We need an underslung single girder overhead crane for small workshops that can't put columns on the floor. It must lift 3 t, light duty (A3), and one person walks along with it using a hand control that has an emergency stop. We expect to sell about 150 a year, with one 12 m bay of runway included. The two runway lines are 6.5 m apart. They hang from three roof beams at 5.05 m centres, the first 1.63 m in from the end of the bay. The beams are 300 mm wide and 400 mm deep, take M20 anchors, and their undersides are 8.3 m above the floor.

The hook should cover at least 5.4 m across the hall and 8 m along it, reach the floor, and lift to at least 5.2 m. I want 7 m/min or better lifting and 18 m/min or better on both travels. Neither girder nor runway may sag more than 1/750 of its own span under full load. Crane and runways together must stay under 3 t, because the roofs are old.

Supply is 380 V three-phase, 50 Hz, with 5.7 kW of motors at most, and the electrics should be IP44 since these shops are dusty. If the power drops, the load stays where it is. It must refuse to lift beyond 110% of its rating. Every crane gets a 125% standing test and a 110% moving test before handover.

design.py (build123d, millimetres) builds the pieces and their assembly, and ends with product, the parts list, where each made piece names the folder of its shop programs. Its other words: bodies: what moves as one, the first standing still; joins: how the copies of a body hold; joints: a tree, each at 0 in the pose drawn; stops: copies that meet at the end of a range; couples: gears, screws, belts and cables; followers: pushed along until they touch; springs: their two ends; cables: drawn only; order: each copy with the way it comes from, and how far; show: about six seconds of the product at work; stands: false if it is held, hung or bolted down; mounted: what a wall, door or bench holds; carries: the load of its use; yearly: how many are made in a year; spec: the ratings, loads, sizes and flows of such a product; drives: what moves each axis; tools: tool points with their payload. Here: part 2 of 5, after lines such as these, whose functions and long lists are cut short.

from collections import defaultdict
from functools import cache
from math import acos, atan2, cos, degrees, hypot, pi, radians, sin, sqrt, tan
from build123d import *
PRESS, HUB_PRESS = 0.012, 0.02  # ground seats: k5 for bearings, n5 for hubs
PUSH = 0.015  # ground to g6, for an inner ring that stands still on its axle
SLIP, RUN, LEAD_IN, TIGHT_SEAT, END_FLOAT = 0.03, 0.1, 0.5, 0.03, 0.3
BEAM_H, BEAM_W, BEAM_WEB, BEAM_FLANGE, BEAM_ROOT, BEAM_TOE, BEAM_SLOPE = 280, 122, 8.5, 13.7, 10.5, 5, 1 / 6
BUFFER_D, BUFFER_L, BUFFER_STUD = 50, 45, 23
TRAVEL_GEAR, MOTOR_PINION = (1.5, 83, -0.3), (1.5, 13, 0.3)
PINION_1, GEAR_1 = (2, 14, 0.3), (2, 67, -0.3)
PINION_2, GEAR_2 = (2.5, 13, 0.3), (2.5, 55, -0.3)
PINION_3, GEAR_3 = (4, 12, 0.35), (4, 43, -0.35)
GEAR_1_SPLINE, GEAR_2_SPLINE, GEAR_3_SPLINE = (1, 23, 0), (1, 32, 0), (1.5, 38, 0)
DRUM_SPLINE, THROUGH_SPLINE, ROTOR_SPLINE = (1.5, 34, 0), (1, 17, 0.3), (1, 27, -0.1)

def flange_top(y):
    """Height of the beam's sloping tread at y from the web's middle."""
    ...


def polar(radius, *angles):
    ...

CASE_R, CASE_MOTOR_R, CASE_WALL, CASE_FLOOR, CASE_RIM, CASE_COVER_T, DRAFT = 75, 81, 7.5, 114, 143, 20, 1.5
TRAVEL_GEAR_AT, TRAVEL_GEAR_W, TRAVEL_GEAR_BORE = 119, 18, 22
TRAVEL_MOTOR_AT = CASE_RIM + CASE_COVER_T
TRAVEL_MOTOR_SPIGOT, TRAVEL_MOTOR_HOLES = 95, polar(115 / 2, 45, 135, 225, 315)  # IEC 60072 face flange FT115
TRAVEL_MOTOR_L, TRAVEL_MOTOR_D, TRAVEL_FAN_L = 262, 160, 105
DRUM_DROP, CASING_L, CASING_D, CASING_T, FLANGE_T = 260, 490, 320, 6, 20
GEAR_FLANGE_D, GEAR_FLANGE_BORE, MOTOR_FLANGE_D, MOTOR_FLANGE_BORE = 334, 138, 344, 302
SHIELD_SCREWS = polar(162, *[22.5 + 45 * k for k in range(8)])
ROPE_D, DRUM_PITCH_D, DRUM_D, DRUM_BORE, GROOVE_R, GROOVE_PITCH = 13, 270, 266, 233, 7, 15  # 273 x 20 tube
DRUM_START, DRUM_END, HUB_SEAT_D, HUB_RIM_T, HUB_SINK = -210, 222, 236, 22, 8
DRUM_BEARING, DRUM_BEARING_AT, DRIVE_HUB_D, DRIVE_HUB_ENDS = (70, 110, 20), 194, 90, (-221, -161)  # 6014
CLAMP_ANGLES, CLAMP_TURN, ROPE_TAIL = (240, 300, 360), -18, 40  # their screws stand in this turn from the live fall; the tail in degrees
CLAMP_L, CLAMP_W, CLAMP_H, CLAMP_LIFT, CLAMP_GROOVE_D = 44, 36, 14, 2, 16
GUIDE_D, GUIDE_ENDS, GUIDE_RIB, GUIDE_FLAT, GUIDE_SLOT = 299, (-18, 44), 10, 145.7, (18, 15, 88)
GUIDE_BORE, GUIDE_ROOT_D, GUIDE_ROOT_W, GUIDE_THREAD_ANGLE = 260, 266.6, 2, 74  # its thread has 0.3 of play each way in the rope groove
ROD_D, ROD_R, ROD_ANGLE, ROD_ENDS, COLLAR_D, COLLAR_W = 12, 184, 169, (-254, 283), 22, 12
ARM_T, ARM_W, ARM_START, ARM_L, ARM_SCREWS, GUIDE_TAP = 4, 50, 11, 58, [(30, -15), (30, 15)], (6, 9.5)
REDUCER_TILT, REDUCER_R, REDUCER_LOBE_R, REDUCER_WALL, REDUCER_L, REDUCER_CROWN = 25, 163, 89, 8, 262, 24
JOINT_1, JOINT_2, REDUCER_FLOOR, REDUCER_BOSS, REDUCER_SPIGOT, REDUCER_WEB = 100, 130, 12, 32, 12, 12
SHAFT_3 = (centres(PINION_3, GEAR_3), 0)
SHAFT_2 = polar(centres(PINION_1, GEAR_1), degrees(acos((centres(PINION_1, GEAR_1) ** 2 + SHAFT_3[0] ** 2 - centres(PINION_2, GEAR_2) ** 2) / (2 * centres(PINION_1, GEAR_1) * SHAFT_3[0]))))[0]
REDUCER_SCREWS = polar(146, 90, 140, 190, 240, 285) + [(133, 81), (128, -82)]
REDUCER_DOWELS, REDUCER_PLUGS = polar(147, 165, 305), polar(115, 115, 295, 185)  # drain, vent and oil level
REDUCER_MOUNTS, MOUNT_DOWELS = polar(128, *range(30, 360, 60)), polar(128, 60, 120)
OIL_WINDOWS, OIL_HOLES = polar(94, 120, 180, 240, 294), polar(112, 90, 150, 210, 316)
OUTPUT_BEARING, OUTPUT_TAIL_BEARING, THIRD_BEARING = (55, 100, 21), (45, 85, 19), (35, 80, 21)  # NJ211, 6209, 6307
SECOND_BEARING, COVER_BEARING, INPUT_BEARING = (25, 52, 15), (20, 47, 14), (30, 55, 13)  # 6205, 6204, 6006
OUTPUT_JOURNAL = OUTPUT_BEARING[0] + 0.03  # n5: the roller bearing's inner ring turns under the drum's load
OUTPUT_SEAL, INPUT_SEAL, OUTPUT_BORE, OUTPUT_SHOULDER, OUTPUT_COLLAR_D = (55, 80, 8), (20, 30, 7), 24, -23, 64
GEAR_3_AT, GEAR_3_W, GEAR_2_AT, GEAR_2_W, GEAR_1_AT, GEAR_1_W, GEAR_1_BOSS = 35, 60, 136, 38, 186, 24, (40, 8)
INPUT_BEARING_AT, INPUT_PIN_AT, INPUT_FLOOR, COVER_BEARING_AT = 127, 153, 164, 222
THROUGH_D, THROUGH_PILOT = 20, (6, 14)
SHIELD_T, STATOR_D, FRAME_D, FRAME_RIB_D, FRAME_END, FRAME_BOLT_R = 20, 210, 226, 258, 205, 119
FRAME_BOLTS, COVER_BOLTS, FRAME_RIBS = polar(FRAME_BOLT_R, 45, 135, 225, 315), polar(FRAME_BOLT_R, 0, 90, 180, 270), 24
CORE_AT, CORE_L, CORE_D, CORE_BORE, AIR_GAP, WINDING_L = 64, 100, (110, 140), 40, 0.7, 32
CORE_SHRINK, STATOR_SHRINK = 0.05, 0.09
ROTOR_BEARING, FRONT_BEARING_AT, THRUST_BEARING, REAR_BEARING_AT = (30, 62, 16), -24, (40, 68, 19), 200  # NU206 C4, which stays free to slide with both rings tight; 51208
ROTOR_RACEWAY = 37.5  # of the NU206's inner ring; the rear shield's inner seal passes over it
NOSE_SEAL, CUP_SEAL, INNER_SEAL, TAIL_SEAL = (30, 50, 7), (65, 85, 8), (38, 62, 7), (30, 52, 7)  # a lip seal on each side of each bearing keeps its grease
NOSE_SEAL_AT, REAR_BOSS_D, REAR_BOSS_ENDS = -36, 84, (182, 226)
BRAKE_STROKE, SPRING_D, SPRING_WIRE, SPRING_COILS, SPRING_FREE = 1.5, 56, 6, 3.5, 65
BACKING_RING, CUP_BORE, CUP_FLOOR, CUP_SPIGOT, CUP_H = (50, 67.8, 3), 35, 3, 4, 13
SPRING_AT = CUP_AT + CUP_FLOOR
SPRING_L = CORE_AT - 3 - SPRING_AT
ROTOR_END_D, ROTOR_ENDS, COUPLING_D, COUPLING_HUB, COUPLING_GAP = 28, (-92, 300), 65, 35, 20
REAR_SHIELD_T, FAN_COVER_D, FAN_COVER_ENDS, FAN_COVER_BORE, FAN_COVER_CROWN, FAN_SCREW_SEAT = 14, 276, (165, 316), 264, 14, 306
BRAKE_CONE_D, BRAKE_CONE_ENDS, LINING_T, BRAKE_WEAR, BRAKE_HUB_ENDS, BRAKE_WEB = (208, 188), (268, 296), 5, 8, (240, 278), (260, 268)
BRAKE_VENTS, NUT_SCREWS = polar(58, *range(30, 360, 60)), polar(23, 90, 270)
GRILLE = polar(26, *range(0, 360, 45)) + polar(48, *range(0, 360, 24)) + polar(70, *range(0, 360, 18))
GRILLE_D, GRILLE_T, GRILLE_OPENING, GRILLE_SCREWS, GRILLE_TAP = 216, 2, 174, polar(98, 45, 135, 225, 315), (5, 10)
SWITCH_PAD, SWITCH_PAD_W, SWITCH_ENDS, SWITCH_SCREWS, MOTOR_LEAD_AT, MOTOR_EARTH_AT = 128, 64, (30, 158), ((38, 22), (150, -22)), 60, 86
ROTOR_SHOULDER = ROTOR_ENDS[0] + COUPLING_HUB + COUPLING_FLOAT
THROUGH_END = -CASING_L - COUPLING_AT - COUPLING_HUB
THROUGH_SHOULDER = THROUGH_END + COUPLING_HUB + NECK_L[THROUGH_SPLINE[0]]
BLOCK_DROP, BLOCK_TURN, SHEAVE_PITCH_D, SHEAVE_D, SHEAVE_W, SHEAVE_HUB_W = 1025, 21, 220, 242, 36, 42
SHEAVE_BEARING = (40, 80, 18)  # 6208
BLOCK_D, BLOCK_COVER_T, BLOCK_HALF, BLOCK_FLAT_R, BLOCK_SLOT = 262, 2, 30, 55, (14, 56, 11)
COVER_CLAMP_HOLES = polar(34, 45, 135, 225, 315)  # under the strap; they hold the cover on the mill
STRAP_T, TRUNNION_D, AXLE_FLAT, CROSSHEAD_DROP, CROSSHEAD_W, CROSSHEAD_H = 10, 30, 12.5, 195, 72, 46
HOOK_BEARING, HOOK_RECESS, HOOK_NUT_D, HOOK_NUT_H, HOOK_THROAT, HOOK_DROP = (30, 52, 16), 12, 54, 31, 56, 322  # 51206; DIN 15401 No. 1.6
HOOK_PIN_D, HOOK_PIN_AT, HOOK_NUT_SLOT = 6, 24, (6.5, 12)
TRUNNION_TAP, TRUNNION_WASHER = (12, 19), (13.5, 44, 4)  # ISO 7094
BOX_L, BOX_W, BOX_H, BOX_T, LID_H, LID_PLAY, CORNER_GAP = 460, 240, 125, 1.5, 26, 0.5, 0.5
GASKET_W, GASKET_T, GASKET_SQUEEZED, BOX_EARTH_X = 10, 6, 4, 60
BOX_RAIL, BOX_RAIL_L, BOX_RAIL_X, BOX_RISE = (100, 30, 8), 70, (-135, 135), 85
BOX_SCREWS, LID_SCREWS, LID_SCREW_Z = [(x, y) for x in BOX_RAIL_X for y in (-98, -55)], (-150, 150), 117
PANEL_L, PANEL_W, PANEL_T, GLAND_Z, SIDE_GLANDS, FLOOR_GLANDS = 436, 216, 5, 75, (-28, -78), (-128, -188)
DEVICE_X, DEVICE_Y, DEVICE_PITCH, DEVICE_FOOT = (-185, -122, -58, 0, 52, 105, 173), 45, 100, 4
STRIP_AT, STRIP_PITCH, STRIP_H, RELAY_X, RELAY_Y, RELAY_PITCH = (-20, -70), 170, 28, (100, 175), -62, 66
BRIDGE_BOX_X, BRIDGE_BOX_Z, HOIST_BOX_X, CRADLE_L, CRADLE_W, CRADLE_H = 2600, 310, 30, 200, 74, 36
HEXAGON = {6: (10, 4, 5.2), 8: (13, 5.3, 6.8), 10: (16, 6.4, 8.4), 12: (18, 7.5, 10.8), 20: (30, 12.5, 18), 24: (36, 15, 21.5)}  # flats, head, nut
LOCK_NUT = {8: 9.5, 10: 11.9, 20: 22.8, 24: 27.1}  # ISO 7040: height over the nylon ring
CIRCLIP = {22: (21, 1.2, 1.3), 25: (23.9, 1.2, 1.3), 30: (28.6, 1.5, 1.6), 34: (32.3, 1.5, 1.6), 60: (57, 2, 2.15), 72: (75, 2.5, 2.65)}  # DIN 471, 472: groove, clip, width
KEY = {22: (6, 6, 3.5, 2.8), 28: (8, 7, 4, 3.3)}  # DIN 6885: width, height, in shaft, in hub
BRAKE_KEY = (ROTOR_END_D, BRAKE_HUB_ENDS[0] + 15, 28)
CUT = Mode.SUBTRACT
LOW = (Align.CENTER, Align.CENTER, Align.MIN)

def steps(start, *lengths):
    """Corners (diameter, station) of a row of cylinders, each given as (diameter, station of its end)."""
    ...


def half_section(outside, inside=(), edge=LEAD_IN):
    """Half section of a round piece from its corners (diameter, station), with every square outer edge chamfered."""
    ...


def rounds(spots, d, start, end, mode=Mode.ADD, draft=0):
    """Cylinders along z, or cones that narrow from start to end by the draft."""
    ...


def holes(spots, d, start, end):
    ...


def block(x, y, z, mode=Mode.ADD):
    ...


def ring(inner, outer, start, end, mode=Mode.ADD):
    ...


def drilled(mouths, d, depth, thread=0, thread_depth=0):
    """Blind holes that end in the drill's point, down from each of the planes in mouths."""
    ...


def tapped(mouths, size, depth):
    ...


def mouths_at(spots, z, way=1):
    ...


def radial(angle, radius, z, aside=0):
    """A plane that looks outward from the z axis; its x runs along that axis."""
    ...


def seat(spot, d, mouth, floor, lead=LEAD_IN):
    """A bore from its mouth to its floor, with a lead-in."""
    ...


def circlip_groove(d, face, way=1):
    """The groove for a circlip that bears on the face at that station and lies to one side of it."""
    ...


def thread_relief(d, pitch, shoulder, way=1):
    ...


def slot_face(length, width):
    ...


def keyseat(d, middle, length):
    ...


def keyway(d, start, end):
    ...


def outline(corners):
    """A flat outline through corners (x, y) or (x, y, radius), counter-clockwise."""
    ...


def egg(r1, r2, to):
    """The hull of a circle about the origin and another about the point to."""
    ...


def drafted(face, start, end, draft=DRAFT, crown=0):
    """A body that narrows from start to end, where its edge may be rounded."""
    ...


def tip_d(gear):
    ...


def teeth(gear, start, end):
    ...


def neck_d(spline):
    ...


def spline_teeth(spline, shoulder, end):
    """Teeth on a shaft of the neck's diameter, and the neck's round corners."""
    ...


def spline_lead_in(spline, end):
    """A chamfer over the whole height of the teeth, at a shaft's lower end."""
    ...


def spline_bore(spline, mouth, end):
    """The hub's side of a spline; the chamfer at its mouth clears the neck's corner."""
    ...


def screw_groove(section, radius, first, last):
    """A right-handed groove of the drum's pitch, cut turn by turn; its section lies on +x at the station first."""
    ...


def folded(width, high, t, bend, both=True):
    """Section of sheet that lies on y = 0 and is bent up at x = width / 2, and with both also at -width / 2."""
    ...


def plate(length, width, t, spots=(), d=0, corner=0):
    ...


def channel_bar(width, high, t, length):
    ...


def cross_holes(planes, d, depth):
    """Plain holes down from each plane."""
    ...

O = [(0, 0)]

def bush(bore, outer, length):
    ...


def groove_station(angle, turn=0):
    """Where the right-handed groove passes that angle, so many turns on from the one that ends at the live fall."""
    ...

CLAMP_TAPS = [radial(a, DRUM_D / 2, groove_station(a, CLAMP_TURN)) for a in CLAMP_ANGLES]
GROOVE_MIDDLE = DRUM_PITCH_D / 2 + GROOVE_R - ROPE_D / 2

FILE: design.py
def make_drum():
    start = groove_station(0, CLAMP_TURN - 3)
    with BuildPart() as part:
        with Locations(Pos(0, 0, DRUM_START) * Rot(0, 0, 90)):
            Cylinder(DRUM_D / 2, DRUM_END - DRUM_START, align=LOW)
        screw_groove(Face(Wire.make_circle(GROOVE_R, Plane((GROOVE_MIDDLE, 0, start), (1, 0, 0), (0, 1, 0)))), GROOVE_MIDDLE, start, DRUM_END)
        holes(O, DRUM_BORE, DRUM_START, DRUM_END)
        seat((0, 0), HUB_SEAT_D, DRUM_START, DRUM_START + HUB_SINK + HUB_RIM_T)
        seat((0, 0), HUB_SEAT_D, DRUM_END, DRUM_END - HUB_SINK - HUB_RIM_T)
        cross_holes(CLAMP_TAPS, 10, (DRUM_D - DRUM_BORE) / 2 + 1)
    return part.part


def drive_hub_forging(stock=0):
    rim = DRUM_START + HUB_SINK
    boss = [(DRIVE_HUB_D - 3, DRIVE_HUB_ENDS[0] - stock), (DRIVE_HUB_D, rim - 4), (DRIVE_HUB_D + 8, rim)]
    tail = [(DRIVE_HUB_D + 8, rim + HUB_RIM_T), (DRIVE_HUB_D, rim + HUB_RIM_T + 4), (DRIVE_HUB_D - 8, DRIVE_HUB_ENDS[1] + stock)]
    edge = [(HUB_SEAT_D - RUN + 2 * stock, rim), (HUB_SEAT_D - RUN + 3.9 * stock, rim + HUB_RIM_T)]
    with BuildPart() as part:
        revolve(half_section(boss + edge + tail, edge=0), Axis.Z)
    return part.part


def make_drive_hub():
    """Its short, greased spline lets the drum tilt a little on the output shaft, so the drum's far bearing strains neither."""
    with BuildPart() as part:
        add(drive_hub_forging())
        spline_bore(DRUM_SPLINE, *DRIVE_HUB_ENDS)
    return part.part


def make_bearing_hub():
    _, outer, width = DRUM_BEARING
    end = DRUM_END - HUB_SINK
    with BuildPart() as part:
        revolve(half_section(steps(DRUM_BEARING_AT - 6, (outer + 30, end - HUB_RIM_T), (HUB_SEAT_D - RUN, end))), Axis.Z)
        holes(O, outer - 10, DRUM_BEARING_AT - 6, end)
        seat((0, 0), outer - TIGHT_SEAT, end, DRUM_BEARING_AT)
    return part.part


CLAMP_GROOVE_AT = (DRUM_PITCH_D + ROPE_D - DRUM_D - CLAMP_GROOVE_D) / 2 - CLAMP_LIFT


def make_rope_clamp():
    """Bridges two turns of the rope, with its screw in the empty groove between them."""
    with BuildPart() as part:
        Box(CLAMP_L, CLAMP_W, CLAMP_H, align=LOW)
        cross_holes([Plane((s * GROOVE_PITCH, CLAMP_W / 2, CLAMP_GROOVE_AT), (1, 0, 0), (0, 1, 0)) for s in (-1, 1)], CLAMP_GROOVE_D, CLAMP_W)
        holes(O, 11, 0, CLAMP_H)
        rounds(O, 22.4, CLAMP_H, CLAMP_H - 6, CUT, 45)
    return part.part


GUIDE_TAPS = [radial(ROD_ANGLE, GUIDE_FLAT, z, aside) for z, aside in ARM_SCREWS]


def guide_ring():
    low, high = GUIDE_ENDS
    return Solid.revolve(half_section(steps(low, (GUIDE_D, high)), steps(low, (DRUM_PITCH_D + ROPE_D + 2, GUIDE_RIB), (GUIDE_BORE, high))), 360, Axis.Z)


def make_rope_guide():
    """An iron nut whose greased thread runs in the empty groove; its shroud keeps the last turn down, and a slot lets the fall out."""
    # One ring, screwed on over the drum's end, whose close shroud does the work of the usual two halves with a spring ring
    width, top, bottom = GUIDE_SLOT
    inner, root = GUIDE_BORE / 2 - 0.5, GUIDE_ROOT_D / 2
    half = GUIDE_ROOT_W / 2 + (root - inner) * tan(radians(GUIDE_THREAD_ANGLE / 2))
    gap = Plane.XZ * outline([(inner, -half), (root, -GUIDE_ROOT_W / 2), (root, GUIDE_ROOT_W / 2), (inner, half)])
    with BuildPart() as part:
        add(guide_ring().moved(Rot(0, 0, 90)))
        screw_groove(gap.face(), root, 0, GUIDE_ENDS[1])
        extrude(Plane((-GUIDE_D / 2 - 1, -(top + bottom) / 2, 0), (0, 1, 0), (1, 0, 0)) * slot_face(bottom - top, width), 45, mode=CUT)
        add(Solid.make_box(40, 100, 10, radial(ROD_ANGLE, GUIDE_FLAT, ARM_START - 1, 50)), mode=CUT)
        tapped(GUIDE_TAPS, *GUIDE_TAP)
    return part.part


ARM_END = ARM_START + ARM_L


def make_guide_arm():
    """Its two legs reach from the guide through the casing's window, and slide on the limit rod."""
    rod = ROD_R - GUIDE_FLAT
    with BuildPart() as part:
        extrude(Plane.XZ * Pos(ARM_START + ARM_L / 2, 0) * folded(ARM_L, rod + 16, ARM_T, ARM_T), ARM_W / 2, both=True)
        holes(ARM_SCREWS, 6.6, 0, ARM_T)
        cross_holes([Plane((ARM_END, 0, rod), (0, 1, 0), (1, 0, 0))], ROD_D + 1, ARM_L)
    return part.part


def make_limit_rod():
    with BuildPart() as part:
        rounds(O, ROD_D, *ROD_ENDS)
    return part.part


# ---------------------------------------------------------------- hoist reducer


def reducer_outline(grow=0):
    return egg(REDUCER_R + grow, REDUCER_LOBE_R + grow, SHAFT_3)


def column(spot, d, angle, reach):
    """Outline of a round boss that runs into a wall, so far off at that angle."""
    return (Pos(*spot) * Rot(0, 0, angle) * Pos(reach / 2, 0) * slot_face(d + reach, d)).face()


def reducer_cup(joint, end, floor, stock, crown):
    """Case or cover as cast, from its joint face to its closed end, with bosses for screws and dowels."""
    way = 1 if end > joint else -1
    face, grow = joint - way * stock, stock * tan(radians(1))
    flank = degrees(acos((REDUCER_R - REDUCER_LOBE_R) / SHAFT_3[0]))
    with BuildPart() as room:
        add(drafted(reducer_outline(grow - REDUCER_WALL), face, floor, 1, max(crown - REDUCER_WALL, 4)))
        for x, y in REDUCER_SCREWS + REDUCER_DOWELS:
            outward = max(abs(degrees(atan2(y, x))), flank) * y / abs(y)
            add(drafted(column((x, y), 25.5, outward, 20), floor, face, 1), mode=CUT)
    with BuildPart() as part:
        add(drafted(reducer_outline(grow), face, end, 1, crown))
        add(room.part, mode=CUT)
    return part.part


def reducer_case_casting(stock=0):
    with BuildPart() as part:
        add(reducer_cup(JOINT_1, -stock, REDUCER_FLOOR, stock, 0))
        rounds(O, OUTPUT_BEARING[1] + 26, REDUCER_FLOOR, REDUCER_BOSS, draft=3)
        rounds([SHAFT_3], THIRD_BEARING[1] + 24, REDUCER_FLOOR, REDUCER_BOSS, draft=3)
        rounds(REDUCER_MOUNTS + MOUNT_DOWELS, 28, REDUCER_FLOOR, REDUCER_BOSS - 2, draft=3)
        rounds(O, GEAR_FLANGE_BORE - RUN + 2.5 * stock, -stock, -REDUCER_SPIGOT, draft=3 * bool(stock))
    return part.part


def make_reducer_case():
    floor = REDUCER_BOSS - OUTPUT_BEARING[2]
    with BuildPart() as part:
        add(reducer_case_casting())
        seat((0, 0), OUTPUT_BEARING[1], REDUCER_BOSS, floor)
        holes(O, OUTPUT_BEARING[1] - 12, floor - 3, floor)
        holes(O, OUTPUT_SEAL[1] - 8, -REDUCER_SPIGOT, floor)
        seat((0, 0), OUTPUT_SEAL[1], OUTPUT_SEAL[2], 0)
        seat(SHAFT_3, THIRD_BEARING[1], REDUCER_BOSS, floor)
        holes([SHAFT_3], THIRD_BEARING[1] - 10, floor - 3, floor)
        tapped(mouths_at(REDUCER_MOUNTS, 0, -1), 10, 19)
        drilled(mouths_at(MOUNT_DOWELS, 0, -1), 10, 17)
        tapped(mouths_at(REDUCER_SCREWS, JOINT_1), 10, 24)
        drilled(mouths_at(REDUCER_DOWELS, JOINT_1), 8, 16)
    return part.part


PLATE_BOSS = INPUT_BEARING_AT + INPUT_BEARING[2]


def reducer_plate_casting(stock=0):
    """A rim and three bearing bosses on a web."""
    low, high, middle = JOINT_1 - stock, JOINT_2 + stock, (JOINT_1 + JOINT_2) / 2
    with BuildPart() as part:
        for face, way in ((low, -1), (high, 1)):
            web = middle + way * REDUCER_WEB / 2
            add(drafted(reducer_outline(), middle, face, 1))
            add(drafted(reducer_outline(stock * tan(radians(3)) - 30), face, web, 3), mode=CUT)
            for spot, d in (((0, 0), OUTPUT_TAIL_BEARING[1]), (SHAFT_3, THIRD_BEARING[1] + 24), (SHAFT_2, SECOND_BEARING[1] + 6)):
                rounds([spot], d + 24, middle, face, draft=3)
            rounds(REDUCER_SCREWS[-2:], 27, middle, face, draft=1)
            rounds(OIL_WINDOWS, 44, web, middle, CUT, 3)
        rounds(O, INPUT_BEARING[1] + 14 + 3 * stock, high, PLATE_BOSS + stock, draft=3 * bool(stock))
    return part.part


def make_reducer_plate():
    """The wall between the last stage and the first two; oil passes through its windows."""
    tail, second = JOINT_1 + OUTPUT_TAIL_BEARING[2] + END_FLOAT, JOINT_2 - SECOND_BEARING[2]
    with BuildPart() as part:
        add(reducer_plate_casting())
        seat((0, 0), OUTPUT_TAIL_BEARING[1], JOINT_1, tail)
        holes(O, OUTPUT_TAIL_BEARING[1] - 10, tail, tail + 2)
        holes(O, INPUT_BEARING[1] - 6, tail, PLATE_BOSS)
        seat((0, 0), INPUT_BEARING[1], PLATE_BOSS, INPUT_BEARING_AT)
        seat(SHAFT_3, THIRD_BEARING[1], JOINT_1, JOINT_1 + THIRD_BEARING[2] + END_FLOAT)
        holes([SHAFT_3], THIRD_BEARING[1] - 10, JOINT_1, JOINT_2)
        seat(SHAFT_2, SECOND_BEARING[1], JOINT_2, second)
        holes([SHAFT_2], SECOND_BEARING[1] - 6, second - 2, second)
        holes(REDUCER_SCREWS + OIL_HOLES, 11, JOINT_1, JOINT_2)
        holes(REDUCER_DOWELS, 8.05, JOINT_1, JOINT_2)
    return part.part


COVER_SCREW_SEAT = REDUCER_L - 20


def reducer_cover_casting(stock=0):
    floor = REDUCER_L - 9
    with BuildPart() as part:
        add(reducer_cup(JOINT_2, REDUCER_L, floor, stock, REDUCER_CROWN))
        rounds([(0, 0), SHAFT_2], COVER_BEARING[1] + 22, floor, COVER_BEARING_AT, draft=3)
        rounds(REDUCER_PLUGS, 36, floor, floor - 6, draft=3)
    return part.part


def make_reducer_cover():
    floor = COVER_BEARING_AT + COVER_BEARING[2] + END_FLOAT
    with BuildPart() as part:
        add(reducer_cover_casting())
        for spot in ((0, 0), SHAFT_2):
            seat(spot, COVER_BEARING[1], COVER_BEARING_AT, floor)
            holes([spot], COVER_BEARING[1] - 6, floor, floor + 3)
        holes(REDUCER_SCREWS, 11, JOINT_2, REDUCER_L)
        holes(REDUCER_SCREWS, 18, COVER_SCREW_SEAT, REDUCER_L)
        drilled(mouths_at(REDUCER_DOWELS, JOINT_2, -1), 8.05, 18)
        holes(REDUCER_PLUGS, 16, REDUCER_L - 20, REDUCER_L)
        holes(REDUCER_PLUGS, 24, REDUCER_L - 2, REDUCER_L)
    return part.part


OUTPUT_START = -DRIVE_HUB_ENDS[1] - CASING_L / 2


def make_output_shaft():
    """Hollow: the through shaft passes along it."""
    start, end = OUTPUT_START, JOINT_1 + OUTPUT_TAIL_BEARING[2]
    outside = steps(start, (neck_d(DRUM_SPLINE), OUTPUT_SHOULDER), (OUTPUT_JOURNAL, REDUCER_BOSS), (OUTPUT_COLLAR_D, GEAR_3_AT), (neck_d(GEAR_3_SPLINE), JOINT_1), (OUTPUT_TAIL_BEARING[0] + PRESS, end))
    with BuildPart() as part:
        revolve(half_section(outside), Axis.Z)
        spline_teeth(DRUM_SPLINE, OUTPUT_SHOULDER, start)
        spline_teeth(GEAR_3_SPLINE, GEAR_3_AT, JOINT_1)
        circlip_groove(tip_d(GEAR_3_SPLINE), GEAR_3_AT + GEAR_3_W)
        seat((0, 0), OUTPUT_BORE, end, start)
        seat((0, 0), INPUT_SEAL[1], start, start + INPUT_SEAL[2])
    return part.part


THIRD_END = GEAR_2_AT + GEAR_2_W + 6


def make_third_pinion():
    bore, _, width = THIRD_BEARING
    with BuildPart() as part:
        revolve(half_section(steps(REDUCER_BOSS - width, (bore + PRESS, REDUCER_BOSS), (40, JOINT_1), (bore + PRESS, GEAR_2_AT), (neck_d(GEAR_2_SPLINE), THIRD_END))), Axis.Z)
        teeth(PINION_3, GEAR_3_AT - 1, GEAR_3_AT + GEAR_3_W + 2)
        spline_teeth(GEAR_2_SPLINE, GEAR_2_AT, THIRD_END)
        circlip_groove(tip_d(GEAR_2_SPLINE), GEAR_2_AT + GEAR_2_W)
    return part.part


GEAR_1_SEAT = (GEAR_1_AT - GEAR_1_BOSS[1], COVER_BEARING_AT)


def make_second_pinion():
    bore, _, width = SECOND_BEARING
    with BuildPart() as part:
        revolve(half_section(steps(JOINT_2 - width, (bore + PRESS, JOINT_2), (27.5, GEAR_1_SEAT[0]), (neck_d(GEAR_1_SPLINE), GEAR_1_SEAT[1]), (COVER_BEARING[0] + PRESS, COVER_BEARING_AT + COVER_BEARING[2]))), Axis.Z)
        teeth(PINION_2, GEAR_2_AT - 1, GEAR_2_AT + GEAR_2_W + 2)
        spline_teeth(GEAR_1_SPLINE, *GEAR_1_SEAT)
        circlip_groove(tip_d(GEAR_1_SPLINE), GEAR_1_AT + GEAR_1_W)
    return part.part


INPUT_PIN = radial(90, 18, INPUT_PIN_AT)


def make_first_pinion():
    """The through shaft is pressed into its socket, and then drilled through its cross hole for the pin."""
    with BuildPart() as part:
        revolve(half_section(steps(INPUT_BEARING_AT, (INPUT_BEARING[0] + PRESS, PLATE_BOSS), (36, INPUT_FLOOR + 4), (24, COVER_BEARING_AT), (COVER_BEARING[0] + PRESS, COVER_BEARING_AT + COVER_BEARING[2]))), Axis.Z)
        teeth(PINION_1, GEAR_1_AT - 1, GEAR_1_AT + GEAR_1_W + 2)
        seat((0, 0), THROUGH_D, INPUT_BEARING_AT, INPUT_FLOOR)
        cross_holes([INPUT_PIN], 6, 36)
    return part.part


def make_through_shaft():
    """Its pilot finds the coupling inside the drum, and its spline enters at any angle."""
    tip, long = THROUGH_PILOT
    with BuildPart() as part:
        revolve(half_section([(tip, THROUGH_END - long), *steps(THROUGH_END, (neck_d(THROUGH_SPLINE), THROUGH_SHOULDER), (THROUGH_D + HUB_PRESS, INPUT_FLOOR))], edge=0.2), Axis.Z)
        spline_teeth(THROUGH_SPLINE, THROUGH_SHOULDER, THROUGH_END)
        spline_lead_in(THROUGH_SPLINE, THROUGH_END)
        cross_holes([INPUT_PIN], 6, 36)
    return part.part


def splined_gear(gear, width, spline, boss=(0, 0)):
    with BuildPart() as part:
        teeth(gear, 0, width)
        if boss[1]:
            rounds(O, boss[0], 0, -boss[1])
        spline_bore(spline, -boss[1], width)
    return part.part


def make_first_gear():
    return splined_gear(GEAR_1, GEAR_1_W, GEAR_1_SPLINE, GEAR_1_BOSS)


def make_second_gear():
    return splined_gear(GEAR_2, GEAR_2_W, GEAR_2_SPLINE)


def make_output_gear():
    return splined_gear(GEAR_3, GEAR_3_W, GEAR_3_SPLINE)


# ---------------------------------------------------------------- hoist motor

NOSE_AT, NOSE_D = DRUM_BEARING_AT - CASING_L / 2, DRUM_BEARING[0] - 0.02  # g6: the inner ring stands still, and slides on
NOSE_SHOULDER = NOSE_AT + DRUM_BEARING[2]
SHIELD_HUB_D, SHIELD_SPIGOT, SHIELD_DISH, SHIELD_SPOT_FACE = 110, 4, (190, 8), -2


def front_shield_casting(stock=0):
    """Its nose carries the drum's bearing; its hub, the rotor's."""
    dish_d, dish_at = SHIELD_DISH
    top = SHIELD_T + SHIELD_SPIGOT + stock
    with BuildPart() as part:
        rounds(O, MOTOR_FLANGE_D, -stock, SHIELD_T + stock, draft=1)
        rounds(O, MOTOR_FLANGE_BORE - RUN + 3 * stock, -stock, -SHIELD_SPIGOT, draft=3 * bool(stock))
        rounds(O, STATOR_D - RUN + 3 * stock, SHIELD_T + stock, top, draft=3 * bool(stock))
        rounds(O, SHIELD_HUB_D, -SHIELD_SPIGOT, NOSE_SHOULDER + 3 - stock, draft=2)
        revolve(half_section([(dish_d - 8, dish_at), (dish_d, SHIELD_T + SHIELD_SPIGOT), (dish_d + stock / 2, top + 0.01)], [(SHIELD_HUB_D + 6, dish_at), (SHIELD_HUB_D, SHIELD_T + SHIELD_SPIGOT), (SHIELD_HUB_D - stock / 2, top + 0.01)], 0), Axis.Z, mode=CUT)
        if stock:
            rounds(O, DRUM_BEARING[0] + 18, NOSE_SHOULDER + 3, NOSE_AT - stock, draft=8)
            rounds(O, 44, NOSE_AT - stock, -SHIELD_SPIGOT - 6, CUT, 2)
        else:
            revolve(half_section(steps(NOSE_AT, (NOSE_D, NOSE_SHOULDER + 4))), Axis.Z)
            rounds(O, DRUM_BEARING[0] + 10, NOSE_SHOULDER, NOSE_SHOULDER + 4)
    return part.part


def make_front_shield():
    top = SHIELD_T + SHIELD_SPIGOT
    with BuildPart() as part:
        add(front_shield_casting())
        seat((0, 0), CUP_SEAL[1], top, top - CUP_SEAL[2])
        seat((0, 0), THRUST_BEARING[1], top - CUP_SEAL[2], FRONT_BEARING_AT + ROTOR_BEARING[2])
        seat((0, 0), ROTOR_BEARING[1] - TIGHT_SEAT, FRONT_BEARING_AT + ROTOR_BEARING[2], FRONT_BEARING_AT)
        seat((0, 0), NOSE_SEAL[1], NOSE_AT, FRONT_BEARING_AT)
        holes(SHIELD_SCREWS + FRAME_BOLTS, 9, -SHIELD_SPIGOT, top)
        holes(FRAME_BOLTS, 15, -SHIELD_SPIGOT, SHIELD_SPOT_FACE)
    return part.part


PAD_TAPS = [radial(ROD_ANGLE, SWITCH_PAD, z, -y) for z, y in SWITCH_SCREWS]
PAD_LEAD, PAD_EARTH = radial(ROD_ANGLE, SWITCH_PAD, MOTOR_LEAD_AT), radial(ROD_ANGLE, SWITCH_PAD, MOTOR_EARTH_AT)
FRAME_PARTING = (SHIELD_T + FRAME_END) / 2

def motor_frame_casting(stock=0):
    """A ribbed barrel, drafted both ways from its middle, with four bolt columns and a pad for the terminal box."""
    rib_angles = [a for a in range(0, 360, 360 // FRAME_RIBS) if a % 90 != 45 and abs(a - ROD_ANGLE) > 22]
    r = FRAME_RIB_D / 2
    with BuildPart() as part:
        for end, pad_end in ((SHIELD_T - stock, SWITCH_ENDS[0] - 4), (FRAME_END + stock, SWITCH_ENDS[1] + 2)):
            rounds(O, FRAME_D + 2, FRAME_PARTING, end, draft=1)
            add([drafted(column(spot, 23, 225 + 90 * k, 8), FRAME_PARTING, end, 1) for k, spot in enumerate(FRAME_BOLTS)])
            rib = drafted(outline([(r - 22, -5.5), (r + 1.5, -4), (r + 1.5, 4), (r - 22, 5.5)]).face(), FRAME_PARTING, end, 1)
            add([rib.moved(Rot(0, 0, a)) for a in rib_angles])
            pad = outline([(r - 26, -SWITCH_PAD_W / 2), (SWITCH_PAD + 2 + stock, -SWITCH_PAD_W / 2), (SWITCH_PAD + 2 + stock, SWITCH_PAD_W / 2), (r - 26, SWITCH_PAD_W / 2)])
            add(drafted(pad.face(), FRAME_PARTING, pad_end, 1).moved(Rot(0, 0, ROD_ANGLE)))
            rounds(O, STATOR_D - 6 - 2 * stock, end, FRAME_PARTING, CUT, 1 * bool(stock))
    return part.part


def make_motor_frame():
    with BuildPart() as part:
        add(motor_frame_casting())
        add(Solid.make_box(SWITCH_ENDS[1] - SWITCH_ENDS[0] + 8, SWITCH_PAD_W + 2, 4, radial(ROD_ANGLE, SWITCH_PAD, SWITCH_ENDS[0] - 5, SWITCH_PAD_W / 2 + 1)), mode=CUT)
        seat((0, 0), STATOR_D, FRAME_END, CORE_AT)
        seat((0, 0), STATOR_D, SHIELD_T, SHIELD_T + SHIELD_SPIGOT + 1)
        tapped(mouths_at(FRAME_BOLTS, FRAME_END) + mouths_at(FRAME_BOLTS, SHIELD_T, -1), 8, 21)
        tapped(PAD_TAPS, 6, 13)
        tapped([PAD_EARTH], 8, 14)
        cross_holes([PAD_LEAD], 16, 30)
    return part.part


def rear_shield_casting(stock=0):
    """Four of its lugs are screwed to the frame and four carry the fan cover, which all eight centre; the cooling air passes between them."""
    low, high = FRAME_END - stock, FRAME_END + REAR_SHIELD_T + stock
    inner, outer = REAR_BOSS_ENDS[0] - stock, REAR_BOSS_ENDS[1] + stock
    with BuildPart() as part:
        rounds(O, FRAME_D - 2, low, high, draft=DRAFT)
        add([drafted(column(polar(FRAME_BOLT_R + 6, a)[0], 22, a + 180, 18), low, high) for a in range(0, 360, 45)])
        rounds(O, STATOR_D - RUN + 3 * stock, low, REAR_BEARING_AT - stock, draft=3 * bool(stock))
        rounds(O, REAR_BOSS_D + 3 * stock, REAR_BEARING_AT - stock, inner, draft=3 * bool(stock))
        rounds(O, REAR_BOSS_D + 3 * stock, high, outer, draft=3 * bool(stock))
        for end in (inner, outer):
            rounds(O, 46, end, low, CUT, 3)
    return part.part


def make_rear_shield():
    with BuildPart() as part:
        add(rear_shield_casting())
        ring(FAN_COVER_BORE - RUN, FAN_COVER_D + 10, FRAME_END, FRAME_END + REAR_SHIELD_T, CUT)
        seat((0, 0), ROTOR_BEARING[1] - TIGHT_SEAT, REAR_BOSS_ENDS[0], REAR_BEARING_AT + ROTOR_BEARING[2])
        seat((0, 0), TAIL_SEAL[1], REAR_BOSS_ENDS[1], REAR_BEARING_AT)
        holes(FRAME_BOLTS, 9, FRAME_END, FRAME_END + REAR_SHIELD_T)
        holes(COVER_BOLTS, 8, FRAME_END, FRAME_END + REAR_SHIELD_T)
    return part.part


JOURNAL_END, SEAL_LAND_END = BRAKE_HUB_ENDS[0] - 6, REAR_BEARING_AT - 7


def make_rotor_shaft():
    """Slides in its roller bearings, and with its spline in the coupling, until its shoulder meets the floor of the spring cup; the spring bears on its collar."""
    journal = ROTOR_BEARING[0] + PRESS
    thread = BRAKE_HUB_ENDS[1] - 6
    lengths = [(neck_d(ROTOR_SPLINE), ROTOR_SHOULDER), (journal, FRONT_BEARING_AT + ROTOR_BEARING[2]), (CUP_BORE - RUN, SPRING_AT + BRAKE_STROKE), (43, SPRING_AT + SPRING_L), (SPRING_D, CORE_AT)]
    lengths += [(CORE_BORE + CORE_SHRINK, CORE_AT + CORE_L), (INNER_SEAL[0], SEAL_LAND_END), (36, REAR_BEARING_AT), (journal, JOURNAL_END), (ROTOR_END_D - SLIP, thread), (24, ROTOR_ENDS[1])]
    with BuildPart() as part:
        revolve(half_section(steps(ROTOR_ENDS[0], *lengths)), Axis.Z)
        spline_teeth(ROTOR_SPLINE, ROTOR_SHOULDER, ROTOR_ENDS[0])
        spline_lead_in(ROTOR_SPLINE, ROTOR_ENDS[0])
        thread_relief(24, 1.5, thread)
        keyseat(*BRAKE_KEY)
    return part.part


def make_backing_ring():
    """Carries the thrust bearing's housing washer over its whole face; its chamfer clears the corner of the seat."""
    bore, outer, t = BACKING_RING
    with BuildPart() as part:
        revolve(half_section([(outer - 2 * LEAD_IN, 0), (outer, LEAD_IN), (outer, t)], steps(0, (bore, t)), 0), Axis.Z)
    return part.part


def make_spring_cup():
    """Lies on the thrust bearing's shaft washer, seats the spring and stops the rotor; a lip seal runs on its rim."""
    with BuildPart() as part:
        revolve(half_section(steps(-CUP_SPIGOT, (THRUST_BEARING[0] - SLIP, 0), (CUP_SEAL[0], CUP_H)), steps(-CUP_SPIGOT, (CUP_BORE, CUP_FLOOR), (SPRING_D + 2, CUP_H))), Axis.Z)
    return part.part


def make_brake_spring():
    with BuildPart() as part:
        ring(SPRING_D - 2 * SPRING_WIRE, SPRING_D, 0, SPRING_L)
    return part.part


def brake_cone(less=0, longer=0):
    """Its large and its small end, each as (diameter, station)."""
    (big, small), (low, high) = BRAKE_CONE_D, BRAKE_CONE_ENDS
    return [(big - less, low), (small - less - longer * (big - small) / (high - low), high + longer)]


def brake_wheel_casting(stock=0):
    """Fan blades on one side of the web, the brake cone on the other."""
    (big, low), (small, high) = brake_cone(2 * LINING_T - 2 * stock)
    hub = (BRAKE_HUB_ENDS[0] - stock, BRAKE_HUB_ENDS[1] + stock)
    with BuildPart() as part:
        revolve(half_section([(big - 0.6 * stock, BRAKE_WEB[0]), (big, low), (small, high)], edge=0), Axis.Z)
        rounds(O, BRAKE_CONE_D[1] - 26, high, BRAKE_WEB[1], CUT, 3)
        rounds(O, 66, BRAKE_WEB[1], hub[1], draft=2)
        rounds(O, 66, BRAKE_WEB[0], hub[0], draft=2)
        blade = drafted(outline([(28, -3.5), (96, -3.5), (96, 3.5), (28, 3.5)]).face(), BRAKE_WEB[0], BRAKE_HUB_ENDS[0] + 2, 2)
        add([blade.moved(Rot(0, 0, a)) for a in range(0, 360, 60)])
    return part.part


def make_brake_wheel():
    with BuildPart() as part:
        add(brake_wheel_casting())
        seat((0, 0), ROTOR_END_D, *BRAKE_HUB_ENDS)
        keyway(ROTOR_END_D, *BRAKE_HUB_ENDS)
        holes(BRAKE_VENTS, 25, *BRAKE_WEB)
        tapped(mouths_at(NUT_SCREWS, BRAKE_HUB_ENDS[1]), 6, 14)
    return part.part


def make_adjusting_nut():
    """Sets the brake's stroke in steps of half a turn, and is screwed to the brake wheel; it is reached behind the grille, with the brake shut."""
    with BuildPart() as part:
        add(bush(24, 62, 15))
        holes(NUT_SCREWS, 6.6, 0, 15)
    return part.part


def fan_cover_casting(stock=0):
    """A cup with the brake's fixed cone and four screw columns inside, and an opening in its end."""
    mouth, end = FAN_COVER_ENDS
    ledge, floor, grow = FRAME_END + REAR_SHIELD_T, end - 7, stock * tan(radians(1))
    with BuildPart() as room:
        add(drafted(Face(Wire.make_circle(FAN_COVER_BORE / 2 - 2.5 + grow)), mouth - stock, floor, 1, FAN_COVER_CROWN - 6))
        add([drafted(column(spot, 24, 90 * k, 28), floor, ledge - stock, 1) for k, spot in enumerate(COVER_BOLTS)], mode=CUT)
    with BuildPart() as part:
        add(drafted(Face(Wire.make_circle(FAN_COVER_D / 2 + grow)), mouth - stock, end, 1, FAN_COVER_CROWN))
        add(room.part, mode=CUT)
        (big, low), (small, high) = brake_cone(2 * stock, BRAKE_WEAR)
        opening = GRILLE_OPENING - 2 * stock
        revolve(half_section([(222, low), (226, floor)], [(big, low), (small, high), (opening, high), (opening, floor)], 0), Axis.Z)
        if stock:
            rounds(O, GRILLE_D + 14, end, end + stock, draft=10)
        holes(O, opening, high, end + stock)
    return part.part


def make_fan_cover():
    mouth, end = FAN_COVER_ENDS
    with BuildPart() as part:
        add(fan_cover_casting())
        seat((0, 0), FAN_COVER_BORE, mouth, FRAME_END + REAR_SHIELD_T)
        holes(COVER_BOLTS, 9, FRAME_END, end)
        holes(COVER_BOLTS, 15, FAN_SCREW_SEAT, end)
        tapped(mouths_at(GRILLE_SCREWS, end), *GRILLE_TAP)
    return part.part


def make_fan_grille():
    with BuildPart() as part:
        rounds(O, GRILLE_D, 0, GRILLE_T)
        holes(GRILLE, 11, 0, GRILLE_T)
        holes(GRILLE_SCREWS, 5.5, 0, GRILLE_T)
    return part.part


# ---------------------------------------------------------------- hook block

SHEAVE_GROOVE = SHEAVE_PITCH_D / 2 + GROOVE_R - ROPE_D / 2
SHEAVE_LIP = SHEAVE_HUB_W / 2 - SHEAVE_BEARING[2]


def sheave_casting(stock=0):
    rim, hub = SHEAVE_W / 2 + stock, SHEAVE_HUB_W / 2 + stock
    side = [(106 - stock / 3, hub), (112, 7), (186, 7), (192 + stock / 3, rim), (SHEAVE_D + 2 * stock, rim)]
    with BuildPart() as part:
        revolve(half_section([(d, -z) for d, z in side] + [(SHEAVE_D + 2.5 * stock, 0)] + side[::-1], edge=0), Axis.Z)
        for way in (-1, 1):
            rounds(O, SHEAVE_BEARING[1] - 14, way * hub, 0, CUT, 3)
    return part.part


def sheave_groove():
    """Section of the rope groove: flanks 45 degrees apart on a round root."""
    flank = radians(22.5)
    apex, mouth = SHEAVE_GROOVE - GROOVE_R / sin(flank), SHEAVE_D / 2 + 1
    half = (mouth - apex) * tan(flank)
    return Plane.XZ * outline([(apex, 0, GROOVE_R), (mouth, -half), (mouth, half)])


def make_sheave():
    with BuildPart() as part:
        add(sheave_casting())
        revolve(sheave_groove(), Axis.Z, mode=CUT)
        holes(O, SHEAVE_BEARING[1] - 8, -SHEAVE_HUB_W, SHEAVE_HUB_W)
        for way in (-1, 1):
            seat((0, 0), SHEAVE_BEARING[1] - TIGHT_SEAT, way * SHEAVE_HUB_W / 2, way * SHEAVE_LIP)
    return part.part


STRAP_IN = BLOCK_HALF + BLOCK_COVER_T


def make_sheave_axle():
    """Its flats keep it from turning in the straps."""
    shank, seat_d = STRAP_IN + STRAP_T - 2, SHEAVE_BEARING[0] - PUSH
    end = shank + 35
    lengths = [(24, -shank), (TRUNNION_D - RUN, 0.2 - BLOCK_HALF), (seat_d, -SHEAVE_LIP), (48, SHEAVE_LIP), (seat_d, BLOCK_HALF - 0.2), (TRUNNION_D - RUN, shank), (24, end)]
    with BuildPart() as part:
        revolve(half_section(steps(-end, *lengths)), Axis.Z)
        for way in (-1, 1):
            block((-TRUNNION_D, TRUNNION_D), (-TRUNNION_D, -AXLE_FLAT), sorted((way * (STRAP_IN - 1), way * shank)), CUT)
    return part.part


def make_sheave_spacer():
    return bush(SHEAVE_BEARING[0] + 0.2, 50, BLOCK_HALF - SHEAVE_HUB_W / 2)


def cover_section(grow):
    """The room inside a block cover, grown by so much; its flat middle lies on z = 0."""
    r, slope = BLOCK_D / 2 - BLOCK_COVER_T, radians(7)
    knee = (r + grow, (r + grow - BLOCK_FLAT_R) * tan(slope) - grow / cos(slope), 8 + grow)
    return outline([(0, -grow), (BLOCK_FLAT_R + grow * tan(slope / 2), -grow), knee, (r + grow, BLOCK_HALF - 0.2), (0, BLOCK_HALF - 0.2)])


def make_block_cover():
    """A spun dish, notched at its rim for the two falls."""
    first, last, deep = BLOCK_SLOT
    with BuildPart() as part:
        revolve(Plane.XZ * cover_section(BLOCK_COVER_T), Axis.Z)
        revolve(Plane.XZ * cover_section(0), Axis.Z, mode=CUT)
        holes(O, TRUNNION_D + 0.5, -BLOCK_COVER_T, 0)
        holes(COVER_CLAMP_HOLES, 6.6, -BLOCK_COVER_T, 0)
        for a, b in ((first, last), (180 - last, 180 - first)):
            extrude(Pos(0, 0, BLOCK_HALF - deep) * outline([(0, 0), *polar(BLOCK_D, a, b)]), deep, mode=CUT)
    return part.part


def make_block_strap():
    with BuildPart() as part:
        extrude(egg(44, 38, (0, -CROSSHEAD_DROP)), STRAP_T)
        holes([(0, 0), (0, -CROSSHEAD_DROP)], TRUNNION_D + 0.2, 0, STRAP_T)
        block((-TRUNNION_D / 2, TRUNNION_D / 2), (-TRUNNION_D, -AXLE_FLAT - 0.25), (0, STRAP_T))
    return part.part


TRUNNION_END = STRAP_IN + STRAP_T + 0.5
TRUNNION_TAPS = [Plane((s * TRUNNION_END, 0, 0), (0, 1, 0), (s, 0, 0)) for s in (-1, 1)]


def make_crosshead():
    """A bolt and a wide washer on the end of each trunnion keep the straps from spreading."""
    half, top = STRAP_IN - 0.5, CROSSHEAD_H / 2
    with BuildPart() as part:
        Box(2 * half, CROSSHEAD_W, CROSSHEAD_H)
        Cylinder(TRUNNION_D / 2 - RUN, 2 * TRUNNION_END, rotation=(0, 90, 0))
        holes(O, HOOK_BEARING[0] + 1, -top, top)
        seat((0, 0), HOOK_BEARING[1], top, top - HOOK_RECESS)
        tapped(TRUNNION_TAPS, *TRUNNION_TAP)
    return part.part


NUT_LOCK = radial(0, HOOK_NUT_D / 2, HOOK_PIN_AT)


def make_hook_nut():
    """The pin through the hook's shank lies in the slot across its top, which is deep enough for any start of the thread."""
    width, depth = HOOK_NUT_SLOT
    with BuildPart() as part:
        add(bush(HOOK_BEARING[0], HOOK_NUT_D, HOOK_NUT_H))
        block((-HOOK_NUT_D, HOOK_NUT_D), (-width / 2, width / 2), (HOOK_NUT_H - depth, HOOK_NUT_H), CUT)
    return part.part


# ---------------------------------------------------------------- control boxes


def tray(length, width, high):
    """Sheet with its four sides bent up; its corners are welded shut before painting, which isn't drawn."""
    inset = 2 * BOX_T + CORNER_GAP
    with BuildPart() as part:
        extrude(Plane.XZ * folded(length, high, BOX_T, BOX_T), width / 2 - inset, both=True)
        extrude(Plane.YZ * folded(width, high, BOX_T, BOX_T), length / 2 - inset, both=True)
    return part.part


def wall_spots(length, width, along_x=(), along_y=(), z=0, sides=(-1, 1)):
    """Planes that look outward from a tray's walls."""
    return [Plane((x, s * width / 2, z), (1, 0, 0), (0, s, 0)) for s in sides for x in along_x] + [Plane((s * length / 2, y, z), (0, 1, 0), (s, 0, 0)) for s in sides for y in along_y]


GLANDS = wall_spots(BOX_L, BOX_W, along_y=SIDE_GLANDS, z=GLAND_Z) + wall_spots(BOX_L, BOX_W, FLOOR_GLANDS, z=GLAND_Z, sides=[-1])
LID_L, LID_W, LID_TOP = BOX_L + 2 * (BOX_T + LID_PLAY), BOX_W + 2 * (BOX_T + LID_PLAY), BOX_H + GASKET_SQUEEZED + BOX_T
BOX_EARTH = wall_spots(BOX_L, BOX_W, [BOX_EARTH_X], z=GLAND_Z, sides=[-1])[0]


def make_control_box():
    with BuildPart() as part:
        add(tray(BOX_L, BOX_W, BOX_H))
        holes(BOX_SCREWS, 9, 0, BOX_T)
        cross_holes(GLANDS, 25.5, BOX_T)
        cross_holes([BOX_EARTH], 9, BOX_T)
        cross_holes(wall_spots(BOX_L, BOX_W, LID_SCREWS, z=LID_SCREW_Z - 4), 3.3, BOX_T)
    return part.part


def make_box_lid():
    with BuildPart() as part:
        add(tray(LID_L, LID_W, LID_H))
        cross_holes(wall_spots(LID_L, LID_W, LID_SCREWS, z=LID_TOP - LID_SCREW_Z + 4), 4.8, BOX_T)
    return part.part


# Each seat on the switchgear plate: its middle, and the step from there to either screw
DEVICE_SEATS = [((x, DEVICE_Y), (0, DEVICE_PITCH / 2)) for x in DEVICE_X] + [((x, RELAY_Y), (0, RELAY_PITCH / 2)) for x in RELAY_X]
STRIP_SEAT = (STRIP_AT, (STRIP_PITCH / 2, 0))


def seat_screws(seats):
    return [(x + s * dx, y + s * dy) for (x, y), (dx, dy) in seats for s in (-1, 1)]


DEVICE_TAPS = seat_screws([STRIP_SEAT, *DEVICE_SEATS])


def make_switchgear_plate():
    with BuildPart() as part:
        add(plate(PANEL_L, PANEL_W + 6, PANEL_T, BOX_SCREWS, 9, 5))
        holes(DEVICE_TAPS, 4, 0, PANEL_T)
    return part.part


RAIL_TAPS = [Plane((y + BOX_RISE, 0, 0), (1, 0, 0), (0, -1, 0)) for _, y in BOX_SCREWS[:2]]


def make_box_rail():
    with BuildPart() as part:
        add(channel_bar(*BOX_RAIL, BOX_RAIL_L))
        cross_holes(RAIL_TAPS, 8, BOX_RAIL[2])
    return part.part


def make_pendant_cradle():
    with BuildPart() as part:
        extrude(Plane.YZ * folded(CRADLE_W, CRADLE_H, BOX_T, BOX_T), CRADLE_L / 2, both=True)
    return part.part


# ---------------------------------------------------------------- bought parts


def i_beam(length):
    web, half = BEAM_WEB / 2, BEAM_W / 2
    lower = [(half, 0), (half, flange_top(half), BEAM_TOE), (web, flange_top(web), BEAM_ROOT)]
    right = lower + [(c[0], BEAM_H - c[1], *c[2:]) for c in lower[::-1]]
    with BuildPart() as part:
        extrude(outline(right + [(-c[0], *c[1:]) for c in right[::-1]]), length / 2, both=True)
    return part.part


def hexagon(flats, start, end, mode=Mode.ADD):
    corner = flats / cos(radians(30))
    prism = Solid.extrude(Face(Wire.make_polygon([(x, y, start) for x, y in polar(corner / 2, *range(0, 360, 60))])), (0, 0, end - start))
    cut = (corner - flats) / 2 * 0.8
    crown = Solid.revolve(half_section([(flats - 0.2, start), (corner + 0.2, start + cut), (corner + 0.2, end - cut), (flats - 0.2, end)], edge=0), 360, Axis.Z)
    add(prism & crown if mode == Mode.ADD else prism, mode=mode)


def shank(size, length):
    revolve(half_section([(size - 1.2, -length), (size, 0.6 - length), (size, 0)], edge=0), Axis.Z)


def hex_bolt(size, length):
    with BuildPart() as part:
        shank(size, length)
        hexagon(HEXAGON[size][0], 0, HEXAGON[size][1])
    return part.part


def cap_screw(size, length):
    with BuildPart() as part:
        shank(size, length)
        revolve(half_section([(1.5 * size + 1, 0), (1.5 * size + 1, 0.9 * size), (1.35 * size + 0.8, size)], edge=0), Axis.Z)
        hexagon(0.8 * size, 0.45 * size, size, CUT)
    return part.part


def sunk_screw(size, length):
    with BuildPart() as part:
        shank(size, length)
        rounds(O, 2.24 * size, 0, -0.62 * size, draft=45)
        hexagon(0.6 * size, -0.44 * size, 0, CUT)
    return part.part


def pan_screw(size, length, head_d, head_h):
    with BuildPart() as part:
        shank(size, length)
        revolve(half_section([(head_d, 0), (head_d, 0.45 * head_h), (0.6 * head_d, head_h)], edge=0), Axis.Z)
        block((-0.25 * head_d, 0.25 * head_d), (-0.4, 0.4), (0.45 * head_h, head_h), CUT)
        block((-0.4, 0.4), (-0.25 * head_d, 0.25 * head_d), (0.45 * head_h, head_h), CUT)
    return part.part


def set_screw(size, length):
    with BuildPart() as part:
        shank(size, length)
        hexagon(size / 2, -0.5 * size, 0, CUT)
    return part.part


def nut(size, high=0, collar=0, flats=0):
    flats, high = flats or HEXAGON[size][0], high or HEXAGON[size][2]
    with BuildPart() as part:
        hexagon(flats, 0, high)
        if collar:
            revolve(half_section([(0.94 * flats, high), (0.94 * flats, high + 0.6 * collar), (0.8 * flats, high + collar)], edge=0), Axis.Z)
        holes(O, size, 0, high + collar)
    return part.part


def lock_nut(size):
    return nut(size, collar=LOCK_NUT[size] - HEXAGON[size][2])


def washer(inner, outer, t):
    with BuildPart() as part:
        ring(inner, outer, 0, t)
    return part.part


def dowel(d, length):
    with BuildPart() as part:
        revolve(half_section(steps(0, (d, length)), edge=d / 10), Axis.Z)
    return part.part


def spring_pin():
    with BuildPart() as part:
        add(bush(3.6, 6, 36))
        block((0, 3), (-0.2, 0.2), (0, 36), CUT)
    return part.part


def circlip(d):
    root, t, _ = CIRCLIP[d]
    band = 1 + d / 12
    with BuildPart() as part:
        ring(*((root - 2 * band, root) if root > d else (root, root + 2 * band)), 0, t)
        block((-d, 0), (-d / 20, d / 20), (0, t), CUT)
    return part.part


def parallel_key(key):
    width, high, _, _ = KEY[key[0]]
    with BuildPart() as part:
        extrude(slot_face(key[2] - RUN, width - SLIP), high)
    return part.part


def ring_land(bearing):
    """The inner ring's outside diameter."""
    bore, outer, _ = bearing
    return ROTOR_RACEWAY if bearing == ROTOR_BEARING else bore + 0.32 * (outer - bore)


def inner_ring(bearing):
    """Its raceway keeps the balls, and with them the outer ring. The output shaft's roller bearing has one rib; the rotor's have none, and slide."""
    bore, _, width = bearing
    land = ring_land(bearing)
    with BuildPart() as part:
        add(bush(bore, land, width))
        if bearing != ROTOR_BEARING:
            ring(land - 3, land + 1, 0 if bearing == OUTPUT_BEARING else 0.3 * width, 0.7 * width, CUT)
    return part.part


def outer_ring(bearing):
    """With the balls or rollers, which lie back from its faces."""
    bore, outer, width = bearing
    inner, rim = ring_land(bearing) + 0.1, outer - 0.3 * (outer - bore)
    with BuildPart() as part:
        add(bush(inner, outer, width))
        holes(O, rim, 0, 0.6)
        holes(O, rim, width - 0.6, width)
        if bearing != ROTOR_BEARING:
            ring(inner - 3, inner + 1, 0.3 * width + 0.02, 0.7 * width - 0.02)
    return part.part


def housing_washer(bearing):
    return bush(bearing[0] + 2, bearing[1], 0.3 * bearing[2])


def shaft_washer(bearing):
    """With the balls and their cage."""
    bore, outer, high = bearing
    with BuildPart() as part:
        revolve(half_section(steps(0.3 * high, (outer - 5, 0.7 * high), (outer - 0.6, high)), steps(0.3 * high, (bore + 5, 0.7 * high), (bore, high))), Axis.Z)
    return part.part


def lip_seal(seal):
    bore, outer, width = seal
    with BuildPart() as part:
        revolve(half_section(steps(0, (outer, width)), [(bore + 2, 0), (bore + 2, width - 3), (bore, width - 2), (bore + 2, width)]), Axis.Z)
    return part.part


def buffer():
    with BuildPart() as part:
        revolve(half_section([(BUFFER_D, 0), (BUFFER_D, 4), (BUFFER_D - 2, 5), (BUFFER_D - 4, BUFFER_L - 4), (BUFFER_D - 12, BUFFER_L)], edge=0), Axis.Z)
        shank(10, BUFFER_STUD)
    return part.part


def oil_plug():
    with BuildPart() as part:
        shank(16, 12)
        rounds(O, 21, 0, 3)
        hexagon(17, 3, 9)
    return part.part


def gland():
    with BuildPart() as part:
        shank(25, 9)
        hexagon(29, 0, 5)
        revolve(half_section([(25, 5), (25, 9), (28, 9), (28, 20), (21, 26)], edge=0), Axis.Z)
        holes(O, 17, -9, 26)
    return part.part


def blind_plug():
    with BuildPart() as part:
        shank(25, 9)
        hexagon(29, 0, 5)
    return part.part


def grille(spots, d, end):
    holes(spots, d, end - 2, end)


TRAVEL_CORE = [(64, TRAVEL_MOTOR_AT + 50), (76, TRAVEL_MOTOR_AT + 130)]
TERMINAL_AT, TERMINAL_H = TRAVEL_MOTOR_AT + 70, 118


def travel_motor():
    start, end = TRAVEL_MOTOR_AT, TRAVEL_MOTOR_AT + TRAVEL_MOTOR_L
    fan = end - TRAVEL_FAN_L
    with BuildPart() as part:
        revolve(half_section(steps(start - 3, (TRAVEL_MOTOR_SPIGOT - SLIP, start), (140, start + 20), (128, fan)) + [(TRAVEL_MOTOR_D, fan), (TRAVEL_MOTOR_D, end - 22), (TRAVEL_MOTOR_D - 8, end - 8), (TRAVEL_MOTOR_D - 30, end)]), Axis.Z)
        add([Solid.make_box(18, 4, fan - start - 20, Plane((58, -2, start + 20))).moved(Rot(0, 0, a)) for a in range(0, 360, 20) if not 55 < a < 125])
        block((-38, 38), (50, TERMINAL_H - 8), (TERMINAL_AT - 38, TERMINAL_AT + 38))
        block((-41, 41), (TERMINAL_H - 8, TERMINAL_H), (TERMINAL_AT - 41, TERMINAL_AT + 41))
        add(Solid.make_cylinder(11, 112, Plane((-56, TERMINAL_H - 26, TERMINAL_AT), (0, 0, 1), (1, 0, 0))))
        revolve(half_section([(25.2, start - 3), (25.2, start + 49), *[(d + 1.2, z + s) for (d, z), s in zip(TRAVEL_CORE, (-1, 1))], (25.2, start + 131), (25.2, start + 171)], edge=0), Axis.Z, mode=CUT)
        holes(TRAVEL_MOTOR_HOLES, 8, start, start + 17)
        grille(polar(24, *range(0, 360, 60)) + polar(46, *range(0, 360, 30)), 14, end)
    return part.part


def travel_rotor():
    with BuildPart() as part:
        revolve(half_section([(16, CASE_RIM - 4), (16, TRAVEL_MOTOR_AT - 10), (25, TRAVEL_MOTOR_AT - 6), (25, TRAVEL_CORE[0][1]), *TRAVEL_CORE, (25, TRAVEL_CORE[1][1]), (25, TRAVEL_MOTOR_AT + 170)], edge=0), Axis.Z)
        teeth(MOTOR_PINION, TRAVEL_GEAR_AT - 1, CASE_RIM - 3)
    return part.part


def stator():
    end = CORE_AT + CORE_L
    outside = steps(CORE_AT - WINDING_L, (STATOR_D - 16, CORE_AT), (STATOR_D + STATOR_SHRINK, end), (STATOR_D - 16, end + WINDING_L))
    inside = [(CORE_D[0] + 14, CORE_AT - WINDING_L), (CORE_D[0] + 14, CORE_AT), (CORE_D[0] + 2 * AIR_GAP, CORE_AT), (CORE_D[1] + 2 * AIR_GAP, end), (CORE_D[1] + 10, end), (CORE_D[1] + 10, end + WINDING_L)]
    with BuildPart() as part:
        revolve(half_section(outside, inside, 1), Axis.Z)
    return part.part


def rotor_core():
    end = CORE_AT + CORE_L
    with BuildPart() as part:
        revolve(half_section([(CORE_D[0], CORE_AT), (CORE_D[1], end)], steps(CORE_AT, (CORE_BORE, end))), Axis.Z)
        ring(CORE_D[0] - 36, CORE_D[0] - 4, CORE_AT - 12, CORE_AT)
        ring(CORE_D[1] - 36, CORE_D[1] - 4, end, end + 12)
    return part.part


def brake_lining():
    with BuildPart() as part:
        revolve(half_section(brake_cone(), brake_cone(2 * LINING_T), 0), Axis.Z)
    return part.part
